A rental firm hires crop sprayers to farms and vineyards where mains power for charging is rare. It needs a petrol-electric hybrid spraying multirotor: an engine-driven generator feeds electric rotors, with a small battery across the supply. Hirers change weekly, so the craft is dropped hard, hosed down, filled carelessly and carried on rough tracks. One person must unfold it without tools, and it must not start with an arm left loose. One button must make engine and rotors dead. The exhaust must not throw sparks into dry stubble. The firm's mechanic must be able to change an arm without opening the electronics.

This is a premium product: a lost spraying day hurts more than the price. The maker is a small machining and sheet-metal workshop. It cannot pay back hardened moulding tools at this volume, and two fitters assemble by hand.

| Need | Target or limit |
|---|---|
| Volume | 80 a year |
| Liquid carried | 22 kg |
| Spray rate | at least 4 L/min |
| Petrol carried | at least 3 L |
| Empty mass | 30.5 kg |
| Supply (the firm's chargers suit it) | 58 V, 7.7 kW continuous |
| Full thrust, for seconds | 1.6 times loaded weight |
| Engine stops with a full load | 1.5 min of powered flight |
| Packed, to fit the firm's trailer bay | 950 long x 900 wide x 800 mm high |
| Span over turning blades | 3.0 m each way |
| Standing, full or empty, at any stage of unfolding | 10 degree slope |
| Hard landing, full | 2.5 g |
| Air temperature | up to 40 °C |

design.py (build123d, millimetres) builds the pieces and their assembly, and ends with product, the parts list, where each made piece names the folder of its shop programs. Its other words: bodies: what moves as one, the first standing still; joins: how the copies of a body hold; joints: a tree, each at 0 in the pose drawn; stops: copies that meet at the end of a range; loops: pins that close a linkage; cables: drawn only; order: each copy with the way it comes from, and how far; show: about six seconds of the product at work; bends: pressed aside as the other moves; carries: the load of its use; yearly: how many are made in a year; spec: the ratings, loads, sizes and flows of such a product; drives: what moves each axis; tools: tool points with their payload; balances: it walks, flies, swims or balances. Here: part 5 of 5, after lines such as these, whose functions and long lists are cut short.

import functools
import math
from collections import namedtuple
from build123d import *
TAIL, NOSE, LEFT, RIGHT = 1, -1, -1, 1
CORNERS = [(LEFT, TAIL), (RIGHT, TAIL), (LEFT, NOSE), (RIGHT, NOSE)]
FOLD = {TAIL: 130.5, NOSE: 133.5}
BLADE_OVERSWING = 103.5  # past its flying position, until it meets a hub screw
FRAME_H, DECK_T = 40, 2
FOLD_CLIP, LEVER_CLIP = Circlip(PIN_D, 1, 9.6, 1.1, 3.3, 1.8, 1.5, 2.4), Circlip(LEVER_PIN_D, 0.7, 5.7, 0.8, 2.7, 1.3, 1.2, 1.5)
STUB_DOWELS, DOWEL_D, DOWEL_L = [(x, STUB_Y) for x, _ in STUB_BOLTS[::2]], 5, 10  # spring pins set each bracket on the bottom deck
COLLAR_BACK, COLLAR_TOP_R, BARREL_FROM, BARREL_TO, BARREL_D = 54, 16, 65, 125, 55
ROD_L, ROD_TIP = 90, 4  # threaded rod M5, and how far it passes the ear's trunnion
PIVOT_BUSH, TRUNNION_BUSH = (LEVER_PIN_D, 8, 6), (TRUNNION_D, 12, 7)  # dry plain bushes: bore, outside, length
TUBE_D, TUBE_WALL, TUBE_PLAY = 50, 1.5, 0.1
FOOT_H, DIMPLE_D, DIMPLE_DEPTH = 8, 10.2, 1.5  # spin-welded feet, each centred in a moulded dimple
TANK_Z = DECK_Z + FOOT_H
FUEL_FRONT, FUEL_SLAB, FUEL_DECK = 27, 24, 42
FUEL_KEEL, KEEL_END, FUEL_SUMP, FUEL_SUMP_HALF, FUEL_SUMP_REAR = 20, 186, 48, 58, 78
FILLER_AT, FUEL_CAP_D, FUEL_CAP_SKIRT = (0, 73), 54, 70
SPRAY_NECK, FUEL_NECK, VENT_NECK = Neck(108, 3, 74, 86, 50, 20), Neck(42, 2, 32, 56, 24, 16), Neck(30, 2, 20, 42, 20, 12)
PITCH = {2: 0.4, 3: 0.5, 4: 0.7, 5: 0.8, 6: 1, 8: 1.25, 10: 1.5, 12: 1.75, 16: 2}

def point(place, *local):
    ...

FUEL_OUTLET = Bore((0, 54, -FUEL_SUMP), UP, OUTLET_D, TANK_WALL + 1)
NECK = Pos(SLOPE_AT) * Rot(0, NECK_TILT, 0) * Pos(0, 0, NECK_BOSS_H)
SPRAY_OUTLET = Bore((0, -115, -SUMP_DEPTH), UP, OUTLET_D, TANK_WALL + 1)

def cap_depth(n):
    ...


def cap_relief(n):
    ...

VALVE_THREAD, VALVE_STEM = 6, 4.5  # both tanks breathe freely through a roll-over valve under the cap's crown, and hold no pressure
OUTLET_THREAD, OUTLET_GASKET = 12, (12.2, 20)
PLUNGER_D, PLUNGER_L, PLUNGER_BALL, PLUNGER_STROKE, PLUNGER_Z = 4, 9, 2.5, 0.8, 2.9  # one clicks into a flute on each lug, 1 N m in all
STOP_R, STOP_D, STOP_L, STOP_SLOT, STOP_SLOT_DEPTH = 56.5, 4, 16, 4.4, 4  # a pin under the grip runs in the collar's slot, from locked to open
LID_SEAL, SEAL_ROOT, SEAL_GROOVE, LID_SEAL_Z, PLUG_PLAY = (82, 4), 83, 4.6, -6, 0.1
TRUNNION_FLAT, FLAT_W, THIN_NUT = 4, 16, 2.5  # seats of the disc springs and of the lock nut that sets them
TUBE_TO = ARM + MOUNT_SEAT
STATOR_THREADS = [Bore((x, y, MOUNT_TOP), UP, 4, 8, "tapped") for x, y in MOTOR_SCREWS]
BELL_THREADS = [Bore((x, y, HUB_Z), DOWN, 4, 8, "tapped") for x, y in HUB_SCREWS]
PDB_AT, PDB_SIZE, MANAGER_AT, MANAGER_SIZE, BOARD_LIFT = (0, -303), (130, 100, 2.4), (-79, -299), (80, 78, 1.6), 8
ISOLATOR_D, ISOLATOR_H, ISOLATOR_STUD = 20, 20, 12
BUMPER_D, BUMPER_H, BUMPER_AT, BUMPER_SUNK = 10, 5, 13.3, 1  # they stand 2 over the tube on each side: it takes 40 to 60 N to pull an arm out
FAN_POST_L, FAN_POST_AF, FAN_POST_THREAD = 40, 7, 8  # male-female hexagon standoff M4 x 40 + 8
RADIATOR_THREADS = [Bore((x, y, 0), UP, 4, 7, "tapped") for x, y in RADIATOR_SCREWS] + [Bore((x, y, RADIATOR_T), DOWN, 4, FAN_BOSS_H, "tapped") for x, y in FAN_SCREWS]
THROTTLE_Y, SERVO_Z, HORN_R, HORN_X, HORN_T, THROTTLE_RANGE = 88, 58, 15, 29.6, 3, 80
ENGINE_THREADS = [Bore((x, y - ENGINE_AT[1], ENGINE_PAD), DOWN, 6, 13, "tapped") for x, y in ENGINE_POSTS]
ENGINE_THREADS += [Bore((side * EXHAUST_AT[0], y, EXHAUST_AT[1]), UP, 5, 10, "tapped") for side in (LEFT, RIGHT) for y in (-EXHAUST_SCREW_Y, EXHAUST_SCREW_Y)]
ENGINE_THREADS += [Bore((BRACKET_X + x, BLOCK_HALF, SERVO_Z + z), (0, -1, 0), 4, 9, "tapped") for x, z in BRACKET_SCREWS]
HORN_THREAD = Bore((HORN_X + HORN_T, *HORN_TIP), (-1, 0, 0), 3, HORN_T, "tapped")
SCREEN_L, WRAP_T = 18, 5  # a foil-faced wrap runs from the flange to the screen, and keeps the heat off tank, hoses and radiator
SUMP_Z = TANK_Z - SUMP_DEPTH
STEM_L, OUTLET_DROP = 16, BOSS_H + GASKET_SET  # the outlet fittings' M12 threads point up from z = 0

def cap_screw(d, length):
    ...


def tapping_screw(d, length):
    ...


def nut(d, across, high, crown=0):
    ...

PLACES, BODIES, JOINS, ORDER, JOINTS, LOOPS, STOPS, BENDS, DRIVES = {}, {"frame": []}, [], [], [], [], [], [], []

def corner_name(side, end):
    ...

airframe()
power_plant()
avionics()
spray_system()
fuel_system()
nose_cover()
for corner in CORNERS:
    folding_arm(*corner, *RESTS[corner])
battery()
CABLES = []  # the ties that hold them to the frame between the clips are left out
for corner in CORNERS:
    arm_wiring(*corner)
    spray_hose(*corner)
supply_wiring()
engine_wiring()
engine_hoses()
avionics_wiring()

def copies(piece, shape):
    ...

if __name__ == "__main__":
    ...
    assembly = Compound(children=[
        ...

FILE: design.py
        *copies("Screw M3x25", cap_screw(3, 25)),  # Screw M3x25
        *copies("Tapping screw 2.9x9.5", tapping_screw(2.9, 9.5)),  # Tapping screw 2.9x9.5
        *copies("Screw M4x12", cap_screw(4, 12)),  # Screw M4x12
        *copies("Thin nut M5", nut(5, 8, THIN_NUT)),  # Thin nut M5
        *copies("Lock nut M5", nut(5, 8, 4.7, 6.2)),  # Lock nut M5
    ])


def made(folder, material, finish, **more):
    return {"folder": folder, "material": material, "finish": finish, **more}


def bought(name, material, finish, grams, **more):
    return {"bought": name, "material": material, "finish": finish, "grams": grams, **more}


def thread(male, d, pitch, start, end):
    return {"male": male, "d": d, "pitch": pitch, "from": list(start), "to": list(end)}


def tapped(bores):
    return [thread(False, d, PITCH[d], at, Vector(at) + Vector(along) * depth) for at, along, d, depth, kind in bores if "tapped" in kind]


def neck_thread(n):
    return [thread(True, n.thread, n.pitch, (0, 0, n.height), (0, 0, n.height - n.grip))]


def cap_thread(n):
    return [thread(False, n.thread, n.pitch, (0, 0, 0), (0, 0, cap_depth(n) - cap_relief(n)))]


AL, AL_HARD, AL_SHEET, STAINLESS, PIN_STEEL, BRONZE = "aluminium 6061-T6", "aluminium 7075-T6", "aluminium 5052-H32", "stainless steel 303", "stainless steel 420", "phosphor bronze"
BLACK, GRAPHITE, CARBON, BLADE, PALE_GREEN, GREY_GREEN, WHITE = "#1c1d1f anodised", "#33373c anodised", "#2a2b2c paint", "#9a9a9b paint", "#cfd8cc plastic", "#a4ada3 paint", "#f7f7f7 plastic"
MOTOR = "brushless outrunner motor 10522, 60 KV, 58 V, 60 A continuous, 100 A peak"
GENSET = "petrol engine with starter motor-generator, 150 cc two-stroke twin, water-cooled, injected, 58 V 7.7 kW"
RADIATOR = "aluminium radiator 390 x 120 x 27, core 332 x 116 x 25 with louvred fins at 1 mm, two side ports"
FAN, SERVO = "brushless fan motor with impeller, 120 x 120 x 38, 36 to 100 V, 120 W, 11000 rpm, 570 m3/h free and 1200 Pa shut", "sealed throttle servo 40 x 20, 5 V, 1 N m, aluminium case and horn"
FILTER = "pleated wire-mesh air filter with a rubber neck for a 44 mm spigot"
BATTERY_CONNECTOR = "sealed, latching two-pole anti-spark battery connector with four signal pins, panel socket and plug, 100 V 150 A, 250 A peak"
OUTLET_STEM = [thread(True, OUTLET_THREAD, PITCH[OUTLET_THREAD], (0, 0, 0), (0, 0, STEM_L))]
PIECES = {
    "Top deck": made("top_deck", AL, BLACK), "Bottom deck": made("bottom_deck", AL, BLACK), "Avionics tray": made("avionics_tray", AL, BLACK),
    "Left rail": made("left_rail", AL, BLACK), "Right rail": made("right_rail", AL, BLACK), "Rail grommet": made("rail_grommet", "PA12", "black plastic"), "Crush sleeve": made("crush_sleeve", AL, "aluminium"),
    "Duct liner": made("duct_liner", "PA12", "black plastic"), "Terminal comb": made("terminal_comb", "PA12", "black plastic"), "Foot sleeve": made("foot_sleeve", STAINLESS, "stainless steel"),
    "Left lever catch": made("left_lever_catch", "PA12", "#222325 plastic"), "Right lever catch": made("right_lever_catch", "PA12", "#222325 plastic"),
    "Mid cross member": made("mid_cross_member", AL, BLACK), "Tail cross member": made("tail_cross_member", AL, BLACK), "Nose cross member": made("nose_cross_member", AL, BLACK),
    "Deck spacer": made("deck_spacer", AL, "aluminium"), "Engine cradle": made("engine_cradle", AL, BLACK), "Engine post": made("engine_post", AL, "aluminium"),
    "Left hinge bracket": made("left_hinge_bracket", AL_HARD, GRAPHITE), "Right hinge bracket": made("right_hinge_bracket", AL_HARD, GRAPHITE),
    "Left arm socket": made("left_arm_socket", AL_HARD, GRAPHITE), "Right arm socket": made("right_arm_socket", AL_HARD, GRAPHITE), "Latch lever": made("latch_lever", AL_HARD, GRAPHITE),
    "Fold pin": made("fold_pin", PIN_STEEL, "blackened steel"), "Lever pin": made("lever_pin", PIN_STEEL, "blackened steel"),
    "Lever trunnion": made("lever_trunnion", PIN_STEEL, "stainless steel"), "Ear trunnion": made("ear_trunnion", PIN_STEEL, "stainless steel"),
    "Motor mount": made("motor_mount", AL, BLACK), "Hose clip": made("hose_clip", "PA12", "black plastic", flexible=True),
    "Rotor hub": made("rotor_hub", AL_HARD, GRAPHITE), "Clamp bar": made("clamp_bar", AL_HARD, GRAPHITE), "Blade sleeve": made("blade_sleeve", STAINLESS, "stainless steel"),
    "Lamp housing": made("lamp_housing", "PA12", "black plastic"), "Lamp lens": made("lamp_lens", "PETG", "clear"),
    **{f"{hand} {level} rest": made(f"{hand.lower()}_{level}_rest", "PA12", "#222325 plastic") for hand in ("Left", "Right") for level in ("upper", "lower")},
    "Landing hoop": made("landing_hoop", AL, BLACK), "Tail leg socket": made("tail_leg_socket", AL, BLACK), "Nose leg socket": made("nose_leg_socket", AL, BLACK),
    "Tray clamp": made("tray_clamp", "PA12", "black plastic"), "Mirrored tray clamp": made("mirrored_tray_clamp", "PA12", "black plastic"), "Radiator tray": made("radiator_tray", AL, GRAPHITE),
    "Fan hood": made("fan_hood", "PA12", "#7d7f82 plastic"),
    "Servo bracket": made("servo_bracket", AL_SHEET, "aluminium"), "Throttle rod": made("throttle_rod", BRONZE, "bronze"),
    "Battery tray": made("battery_tray", AL, BLACK), "Battery pad": made("battery_pad", "foam", "black foam"), "Battery post": made("battery_post", AL, "aluminium"), "Pump plate": made("pump_plate", AL, BLACK),
    "Power board": made("power_board", "FR4", "green plastic"), "Manager board": made("manager_board", "FR4", "green plastic"),
    **{name: made(name.lower().replace(" ", "_"), "foam", "black foam") for name in ("Damping pad", "Spray saddle", "Well pad", "Skirt gasket", "Seam gasket", "Bulkhead gasket")},
    **{name: made(name.lower().replace(" ", "_"), "rubber EPDM", "black rubber") for name in ("Bulkhead grommet", "Left duct grommet", "Right duct grommet")}, "Bulkhead": made("bulkhead", "PA12", "black plastic"),
    "Fuel tank": made("fuel_tank", "HDPE", PALE_GREEN), "Spray tank": made("spray_tank", "HDPE", WHITE), "Avionics cover": made("avionics_cover", "PA12", GREY_GREEN),
    "Tank foot": made("tank_foot", "HDPE", WHITE), "Outlet boss": made("outlet_boss", "HDPE", WHITE), "Lid collar": made("lid_collar", "HDPE", PALE_GREEN), "Service lid": made("service_lid", "HDPE", PALE_GREEN),
    "Fuel neck": made("fuel_neck", "HDPE", PALE_GREEN, threads=neck_thread(FUEL_NECK)), "Fuel cap": made("fuel_cap", "acetal (POM)", "#3a3a3a plastic", threads=cap_thread(FUEL_NECK)),
    "Vent neck": made("vent_neck", "HDPE", PALE_GREEN, threads=neck_thread(VENT_NECK)), "Vent cap": made("vent_cap", "HDPE", PALE_GREEN, threads=cap_thread(VENT_NECK)),
    "Spray neck": made("spray_neck", "HDPE", WHITE, threads=neck_thread(SPRAY_NECK)), "Spray cap": made("spray_cap", "PP", "#38393a plastic", threads=cap_thread(SPRAY_NECK)),
    "Fuel tank pad": made("fuel_tank_pad", "rubber NBR", "black rubber"), "Outlet gasket": made("outlet_gasket", "rubber FKM", "black rubber"), "Cap tether": made("cap_tether", "rubber EPDM", "#2c2d2e rubber"),
    "Fuel gasket": made("fuel_gasket", "rubber NBR", "black rubber"), "Vent gasket": made("vent_gasket", "rubber NBR", "black rubber"), "Spray gasket": made("spray_gasket", "rubber EPDM", "black rubber"),
    "CCW blade": bought("folding carbon propeller blade 49 x 17.5, counter-clockwise", "carbon fibre", BLADE, 140), "CW blade": bought("folding carbon propeller blade 49 x 17.5, clockwise", "carbon fibre", BLADE, 140),
    "Arm tube": bought(f"roll-wrapped carbon tube {TUBE_D} x {TUBE_D - 2 * TUBE_WALL:g} x {TUBE_TO - BARREL_FROM}, ground to h9", "carbon fibre", CARBON, 177),

    "Motor stator": bought(MOTOR, "aluminium, steel and copper", "#5a5a5b paint", 760, threads=tapped(STATOR_THREADS)), "Motor bell": bought(MOTOR, "aluminium and steel", "#161617 paint", 400, threads=tapped(BELL_THREADS)),
    "Motor bearing": bought(MOTOR, "steel", "steel", 30), "Speed controller": bought("potted brushless speed controller for 58 V, rated 100 V 80 A, 150 A peak, with sockets for supply, phases, lamp and lock sensor", "aluminium", BLACK, 165),
    "Arm plug": bought("sealed, keyed and latching round plug, two poles of 100 V 100 A and four signal pins", "PA6-GF30", "#c9a227 plastic", 11),
    "Lamp module": bought("LED lamp module 12 V 2 W", "aluminium", "white plastic", 5), "Nozzle": bought("flat fan spray nozzle 110-03 with anti-drip valve", "acetal", "white plastic", 19),
    "Friction washer": bought("nylon washer 10.2 x 24 x 1", "PA6", "black plastic", 0.4), "Fold bush": bought("flanged composite bush 10 x 12 x 9, flange 18", "mild steel strip with sintered bronze and PTFE lining", "tin-plated steel", 3.4),
    "Latch rod": {"bought": f"ROD M5x{ROD_L}", "finish": "stainless steel"}, "Bumper": {"bought": f"FOOT {BUMPER_D}x{BUMPER_H}"}, "Lid seal": {"bought": f"ORING {LID_SEAL[0]}x{LID_SEAL[1]}", "material": "rubber NBR"},
    **{name: bought(f"polymer plain bush {bore} x {outside} x {length}, dry running", "filled thermoplastic", "black plastic", grams) for name, (bore, outside, length), grams in (("Pivot bush", PIVOT_BUSH, 0.2), ("Trunnion bush", TRUNNION_BUSH, 0.4))},
    "Latch spring": bought("disc spring 15 x 5.2 x 0.7, 790 N", "stainless spring steel", "stainless steel", 0.85, flexible=True),
    "Blade spring": bought("disc spring DIN 2093 C, 20 x 10.2 x 0.5, 254 N", "stainless spring steel", "stainless steel", 0.91, flexible=True),
    **{f"{kind} pin circlip": bought(f"shaft circlip DIN 471 {clip.d} x {clip.t}, groove {clip.groove} x {clip.slot}", "stainless spring steel", "stainless steel", grams, flexible=True)
       for kind, clip, grams in (("Fold", FOLD_CLIP, 0.43), ("Lever", LEVER_CLIP, 0.14))},
    "Lock sensor": bought("inductive proximity sensor 4 mm for all metals, 12 V, 1.5 mm", "stainless steel", "stainless steel", 2),
    "Spring pin": bought(f"slotted spring pin ISO 8752 {DOWEL_D} x {DOWEL_L}, heavy duty, 17.54 kN", "stainless spring steel", "stainless steel", 0.9),
    "Stop pin": {"bought": f"ISO2338 {STOP_D}x{STOP_L}", "finish": "stainless steel"},
    "Ball plunger": bought("ball plunger M4 x 9, slot, stainless, 4 to 9 N, with locking patch", "stainless steel", "stainless steel", 0.7, threads=[thread(True, PLUNGER_D, PITCH[PLUNGER_D], (0, 0, -PLUNGER_L), (0, 0, 0))]),
    "Foot insert": bought("headed heat-set insert M4 x 9", "brass", "brass", 1.3, threads=[thread(False, 4, PITCH[4], (0, 0, FOOT_H), (0, 0, -1))]),
    "Vent valve": bought("free-breathing roll-over vent valve M6: open both ways, and a ball shuts it on an FKM seat past 60 degrees", "PVDF", "black plastic", 3, threads=[thread(True, VALVE_THREAD, PITCH[VALVE_THREAD], (0, 0, 0), (0, 0, VALVE_STEM))]),
    "Skid shoe": bought("foam rubber sleeve 25 x 36 x 60", "rubber", "black rubber", 14), "Battery strap": bought("hook-and-loop strap 20 x 400", "fabric", "black fabric", 6, flexible=True),
    "Engine": bought(GENSET, "aluminium and steel", "#2d2e30 paint", 5000, threads=tapped(ENGINE_THREADS)), "Generator rotor": bought(GENSET, "steel", "blackened steel", 1450),
    "Throttle shaft": bought(GENSET, "brass", "brass", 15, threads=tapped([HORN_THREAD])), "Air filter": bought(FILTER, "stainless steel", "#8a2620 paint", 50),
    "Filter neck": bought(FILTER, "rubber NBR", "black rubber", 20), "Filter clamp": bought("worm-drive hose clamp DIN 3017 40 to 60, band 9", "stainless steel", "stainless steel", 16),
    **{f"{hand} silencer": bought(f"silencer with header, gasket, tail pipe and spark screen for a 75 cc cylinder, {hand.lower()}", "stainless steel", "#8c8c8c paint", 430) for hand in ("Left", "Right")},
    **{f"{hand} heat wrap": bought(f"insulating tape 50 x {WRAP_T} of silica needle felt for 1000 C, faced with bright aluminium foil, with stainless lacing wire", "silica felt", "#8c8c8c aluminium", 52) for hand in ("Left", "Right")},
    "Servo case": bought(SERVO, "aluminium", BLACK, 66), "Servo horn": bought(SERVO, "aluminium", "aluminium", 3, threads=tapped([HORN_THREAD])),
    "Isolator": bought(f"bobbin vibration mount 20 x 20, silicone bonded to two steel studs M6 x {ISOLATOR_STUD}", "silicone and steel", "black rubber", 20,
                       threads=[thread(True, 6, 1, (0, 0, z), (0, 0, z + way * ISOLATOR_STUD)) for z, way in ((0, -1), (ISOLATOR_H, 1))]),
    **{f"{hand} radiator": bought(RADIATOR, "aluminium", BLACK, 182, threads=tapped(RADIATOR_THREADS)) for hand in ("Left", "Right")}, "Radiator core": bought(RADIATOR, "aluminium", "#7d7f82 paint", 310),
    "Fan post": bought(f"male-female hexagon standoff M4 x {FAN_POST_L} + {FAN_POST_THREAD}, {FAN_POST_AF} across flats, aluminium", "aluminium", "aluminium", 4.6,
                       threads=[thread(True, 4, PITCH[4], (0, 0, 0), (0, 0, -FAN_POST_THREAD)), thread(False, 4, PITCH[4], (0, 0, FAN_POST_L), (0, 0, FAN_POST_L - FAN_POST_THREAD))]),
    "Fan frame": bought(FAN, "PBT-GF30", "black plastic", 265), "Fan rotor": bought(FAN, "PBT-GF30", "dark grey plastic", 160), "Fan guard": bought("moulded finger guard 120", "PA6", "black plastic", 7),
    "Grommet": bought("push-in sealing grommet with a tapered nose, IP67, for a 16 mm hole and a 4 mm cable", "rubber EPDM", "black rubber", 1.9),
    "Shoulder screw": bought("shoulder screw 4 x 2.5, M3", "stainless steel", "stainless steel", 1.2, threads=[thread(True, 3, 0.5, (0, 0, 0), (0, 0, -HORN_T))]),
    "Rectifier": bought("liquid-cooled three-phase regulating rectifier and starter driver, 58 V 150 A, rated 100 V, with current limit", "aluminium", BLACK, 400), "Engine controller": bought("engine control unit with ignition, two monitored stop inputs, and fused 100 V 4 A drivers for each fan and the pump, 12 V 20 W", "aluminium", "aluminium", 150),
    "Fuel pump": bought("in-line fuel pump with regulator and soft start, 12 V 15 W, 3 bar", "aluminium", "aluminium", 110), "Coolant pump": bought("brushless coolant pump with header tank and pressure cap, 58 V 14 W, rated 100 V", "PPS-GF40", "black plastic", 150),
    "Battery pack": bought("lithium polymer battery 7S 25.9 V 5.5 Ah 30C, with protection board, thermistor, isolated CAN, and a pre-charging power switch that its own cells close unless its isolated stop input is shorted", "lithium polymer", "#20354f plastic", 960),
    "Battery socket": bought(BATTERY_CONNECTOR, "PA6-GF30 and brass", "black plastic", 24), "Battery plug": bought(BATTERY_CONNECTOR, "PA6-GF30 and brass", "#c9a227 plastic", 20),
    "Flight controller": bought("flight controller with gyroscopes, accelerometers, barometer, compass and two-antenna RTK receiver, two supply inputs, 5 V 4 W", "aluminium", GRAPHITE, 90), "Radio": bought("12-channel radio and video link, 12 V 5 W", "aluminium", BLACK, 70),
    "Camera": bought("sealed camera, 12 V 2 W", "aluminium", BLACK, 35), "Radar": bought("height radar 24 GHz, 12 V 2 W", "PC", "black plastic", 55), "Headlamp": bought("LED lamp 20 mm, 12 V 3 W", "PC", "clear", 8),
    "Antenna": bought("helical satellite antenna, 5 V, M12 stud", "ASA", "#3c3d3f plastic", 28, threads=[thread(True, 12, 0.75, (0, 0, 0), (0, 0, -10))]),
    "Link aerial": bought("whip antenna 2.4 GHz, M12 stud", "TPU", "black rubber", 16, threads=[thread(True, 12, 0.75, (0, 0, 0), (0, 0, -10))]),
    "Stop button": bought("sealed latching push button 12 mm, two normally open gold contacts, each with an end-of-line resistor, 24 V 2 A", "PA6", "dark grey plastic", 6, threads=[thread(True, 12, 0.75, (0, 0, 0), (0, 0, -8))]),
    "Camera window": bought("window glass 20 x 2", "glass", "clear", 1.6),
    "Bay vent": bought("membrane vent plug M12 with O-ring, IP68", "PA6", "black plastic", 2, threads=[thread(True, 12, 0.75, (0, 0, 0), (0, 0, -9))]),
    "Panel nut": bought("panel nut M12 x 0.75", "brass", "nickel", 1.5, threads=[thread(False, 12, 0.75, (0, 0, 0), (0, 0, 2.5))]),
    "Spray pump": bought("brushless diaphragm pump with CAN, 58 V 60 W, rated 100 V, 5 L/min", "PP", "black plastic", 340), "Flow meter": bought("turbine flow meter with CAN, 12 V 1 W", "acetal", "black plastic", 25),
    "Spray manifold": bought("hose manifold, one to four, 8 mm", "acetal", "blue plastic", 20),
    "Strainer": bought("suction strainer with level sensor and a valve that shuts as its bowl is unscrewed, M12", "PP", "black plastic", 25, threads=OUTLET_STEM),
    "Fuel union": bought("elbow fuel outlet M12 with strainer thimble and capacitive level probe, 5 mm", "aluminium", "aluminium", 24, threads=OUTLET_STEM),
    "Hose P-clip": bought("P-clip 8 mm, band 12 wide, rubber-lined steel, M4", "stainless steel", "stainless steel", 5.8), "Blind rivet": bought("blind rivet 4 x 8, dome, stainless, grip 2.5 to 4.5", "stainless steel", "stainless steel", 1.3, set=True),
    "Standoff": {"bought": f"STANDOFF M3x{DECK_T + BOARD_LIFT}"}, "Clinch nut": {"bought": "CLINCH M3"},
    "Lock nut M6": {"bought": "ISO7040 M6", "finish": "stainless steel"}, "Lock nut M5": {"bought": "ISO7040 M5", "finish": "stainless steel"},
    "Insert": {"bought": "INSERT M4x8"}, "Lock nut M4": {"bought": "ISO10511 M4", "finish": "stainless steel"}, "Thin nut M5": {"bought": "ISO4035 M5", "finish": "stainless steel"},
    # Screws that end in a metal thread, the fan posts, and the latch rods in their ear trunnions, are set with threadlocker.
    **{name: {"bought": f"{standard} {name.split()[-1]}", "finish": "stainless steel" if name in ("Screw M4x50", "Screw M5x55") else "blackened steel"} for name in PLACES
       for kind, standard in (("Screw ", "ISO4762"), ("Button screw ", "ISO7380"), ("Tapping screw ", "TAPPING")) if name.startswith(kind)},
}
BLADES_OUT = {j["name"]: j["range"][1] - BLADE_OVERSWING for j in JOINTS if j["name"].endswith("blade")}
ROTORS = [f"{corner_name(*corner)} rotor" for corner in CORNERS]
SPRAY_LOAD = 22  # kg

product = {
    "name": "Hybrid petrol spraying quadcopter",
    "yearly": 80,
    "pieces": PIECES, "bodies": BODIES, "joins": JOINS, "joints": JOINTS, "loops": LOOPS, "stops": STOPS, "bends": BENDS, "drives": DRIVES, "order": ORDER,
    # 58 V, 133 A: generator, three phases of 10 mm2, rectifier, 2 x 16 mm2, ring lugs on the power board's 250 A terminals. Two 7-cell packs (16 mm2, 165 A) start the engine and carry peaks;
    #   they lie in series through the board's 175 A fuse, and each has a plug under the nose. The rectifier holds 58 V, limits its current into a short, and limits the packs' charge by their reports.
    #   Three suppressors on the power board start at 67 V and clamp the generator's whole current under 97 V; all that hangs on the bus bears 100 V.
    #   Each rotor motor: its own speed controller (80 A), 2 x 6 mm2 through the arm from two terminals; it senses the rotor from the windings, and there is no brake or encoder.
    #   It does not start until its arm's lock sensor sees the lever at home, and runs on CAN alone. Spray pump: plug behind a 2.5 A fuse, 1 A. Manager board: plug behind a 4 A fuse, 3 A.
    #   Every branch fuse on the bus breaks 1500 A of direct current; the packs can drive 1300. No two sockets that differ in voltage take the same plug.
    # The manager board has four converters, each behind its own fuse, so that a short on one rail leaves the others alive:
    #   12 V engine, 3.3 A, of which 3.1 are drawn at full throttle: engine lead to the engine controller, which drives ignition, injector, throttle servo and fuel pump,
    #     and reads crank, coolant and fuel level. Its lead from the rectifier carries the start command and 58 V, 5 A for both fans (2.1 A each) and the coolant pump.
    #   12 V accessories, 3.3 A, of which 1.5 are drawn: a second 5 V supply for the flight controller, headlamps (switched), and by the bus lead and the power board each arm's lamp and lock sensor, and the radar, flow meter and level sensor; each lead has its own resettable fuse.
    #   12 V flight, 1 A: radio and camera. 5 V flight, 1 A: flight controller, which feeds the antennas. The manager's 3.3 V only feeds its own logic, which reports and switches the headlamps.
    # One CAN bus links the flight controller with the speed controllers only; a second with the manager board, engine controller, packs, radar, flow meter and spray pump.
    # Starting: each pack closes its own switch once it is plugged in and the main stop is released; the bus comes alive, and with it all four converters, and the rectifier cranks the engine on command.
    # Stopping: both buttons latch and close to stop. Each has its own lead to the engine controller, which cuts ignition, injector and fuel pump. The main button's second contact, by the stop lead
    #   and the power board, opens both packs' switches: with neither source the bus is dead, and the rotors with it. Releasing the button brings the packs back.
    # No wire holds the craft up. A broken stop lead stops nothing; its end-of-line resistor is missed, and the craft will not take off. A shorted one takes only one source away:
    #   the generator (7.7 kW) or the packs (2 minutes) then land the craft alone.
    "cables": CABLES,
    "tools": [{"on": "Spray tank-1", "at": [0, -115, 380], "payload_kg": SPRAY_LOAD}],
    "carries": [{"on": ["Spray tank-1"], "newtons": SPRAY_LOAD * 9.81}],
    "balances": True,
    "show": [{"move": {f"{corner_name(side, end)} fold": FOLD[end] for side in (LEFT, RIGHT)}, "seconds": 1.2} for end in (NOSE, TAIL)]
    + [{"move": BLADES_OUT, "seconds": 1},
       {"move": {**dict.fromkeys(ROTORS + ["crank", "left fan", "right fan"], 720), "throttle servo": 60}, "seconds": 2.4, "steady": True}],
    "spec": {"grams": 30500,
             "volts": 58, "watts": 7700,
             "flows": [{"of": "water", "bar": 0.1, "in": point(Pos(0, 0, TANK_Z) * NECK, 0, 0, 20), "out": [*SPRAY_OUTLET.at[:2], SUMP_Z - 24], "bore": 7},
                       {"of": "petrol", "bar": 0.1, "in": [*FILLER_AT, TANK_Z + FUEL_DECK + 12], "out": [*FUEL_OUTLET.at[:2], TANK_Z - FUEL_SUMP - OUTLET_DROP - 8], "bore": 3.5}]},
}
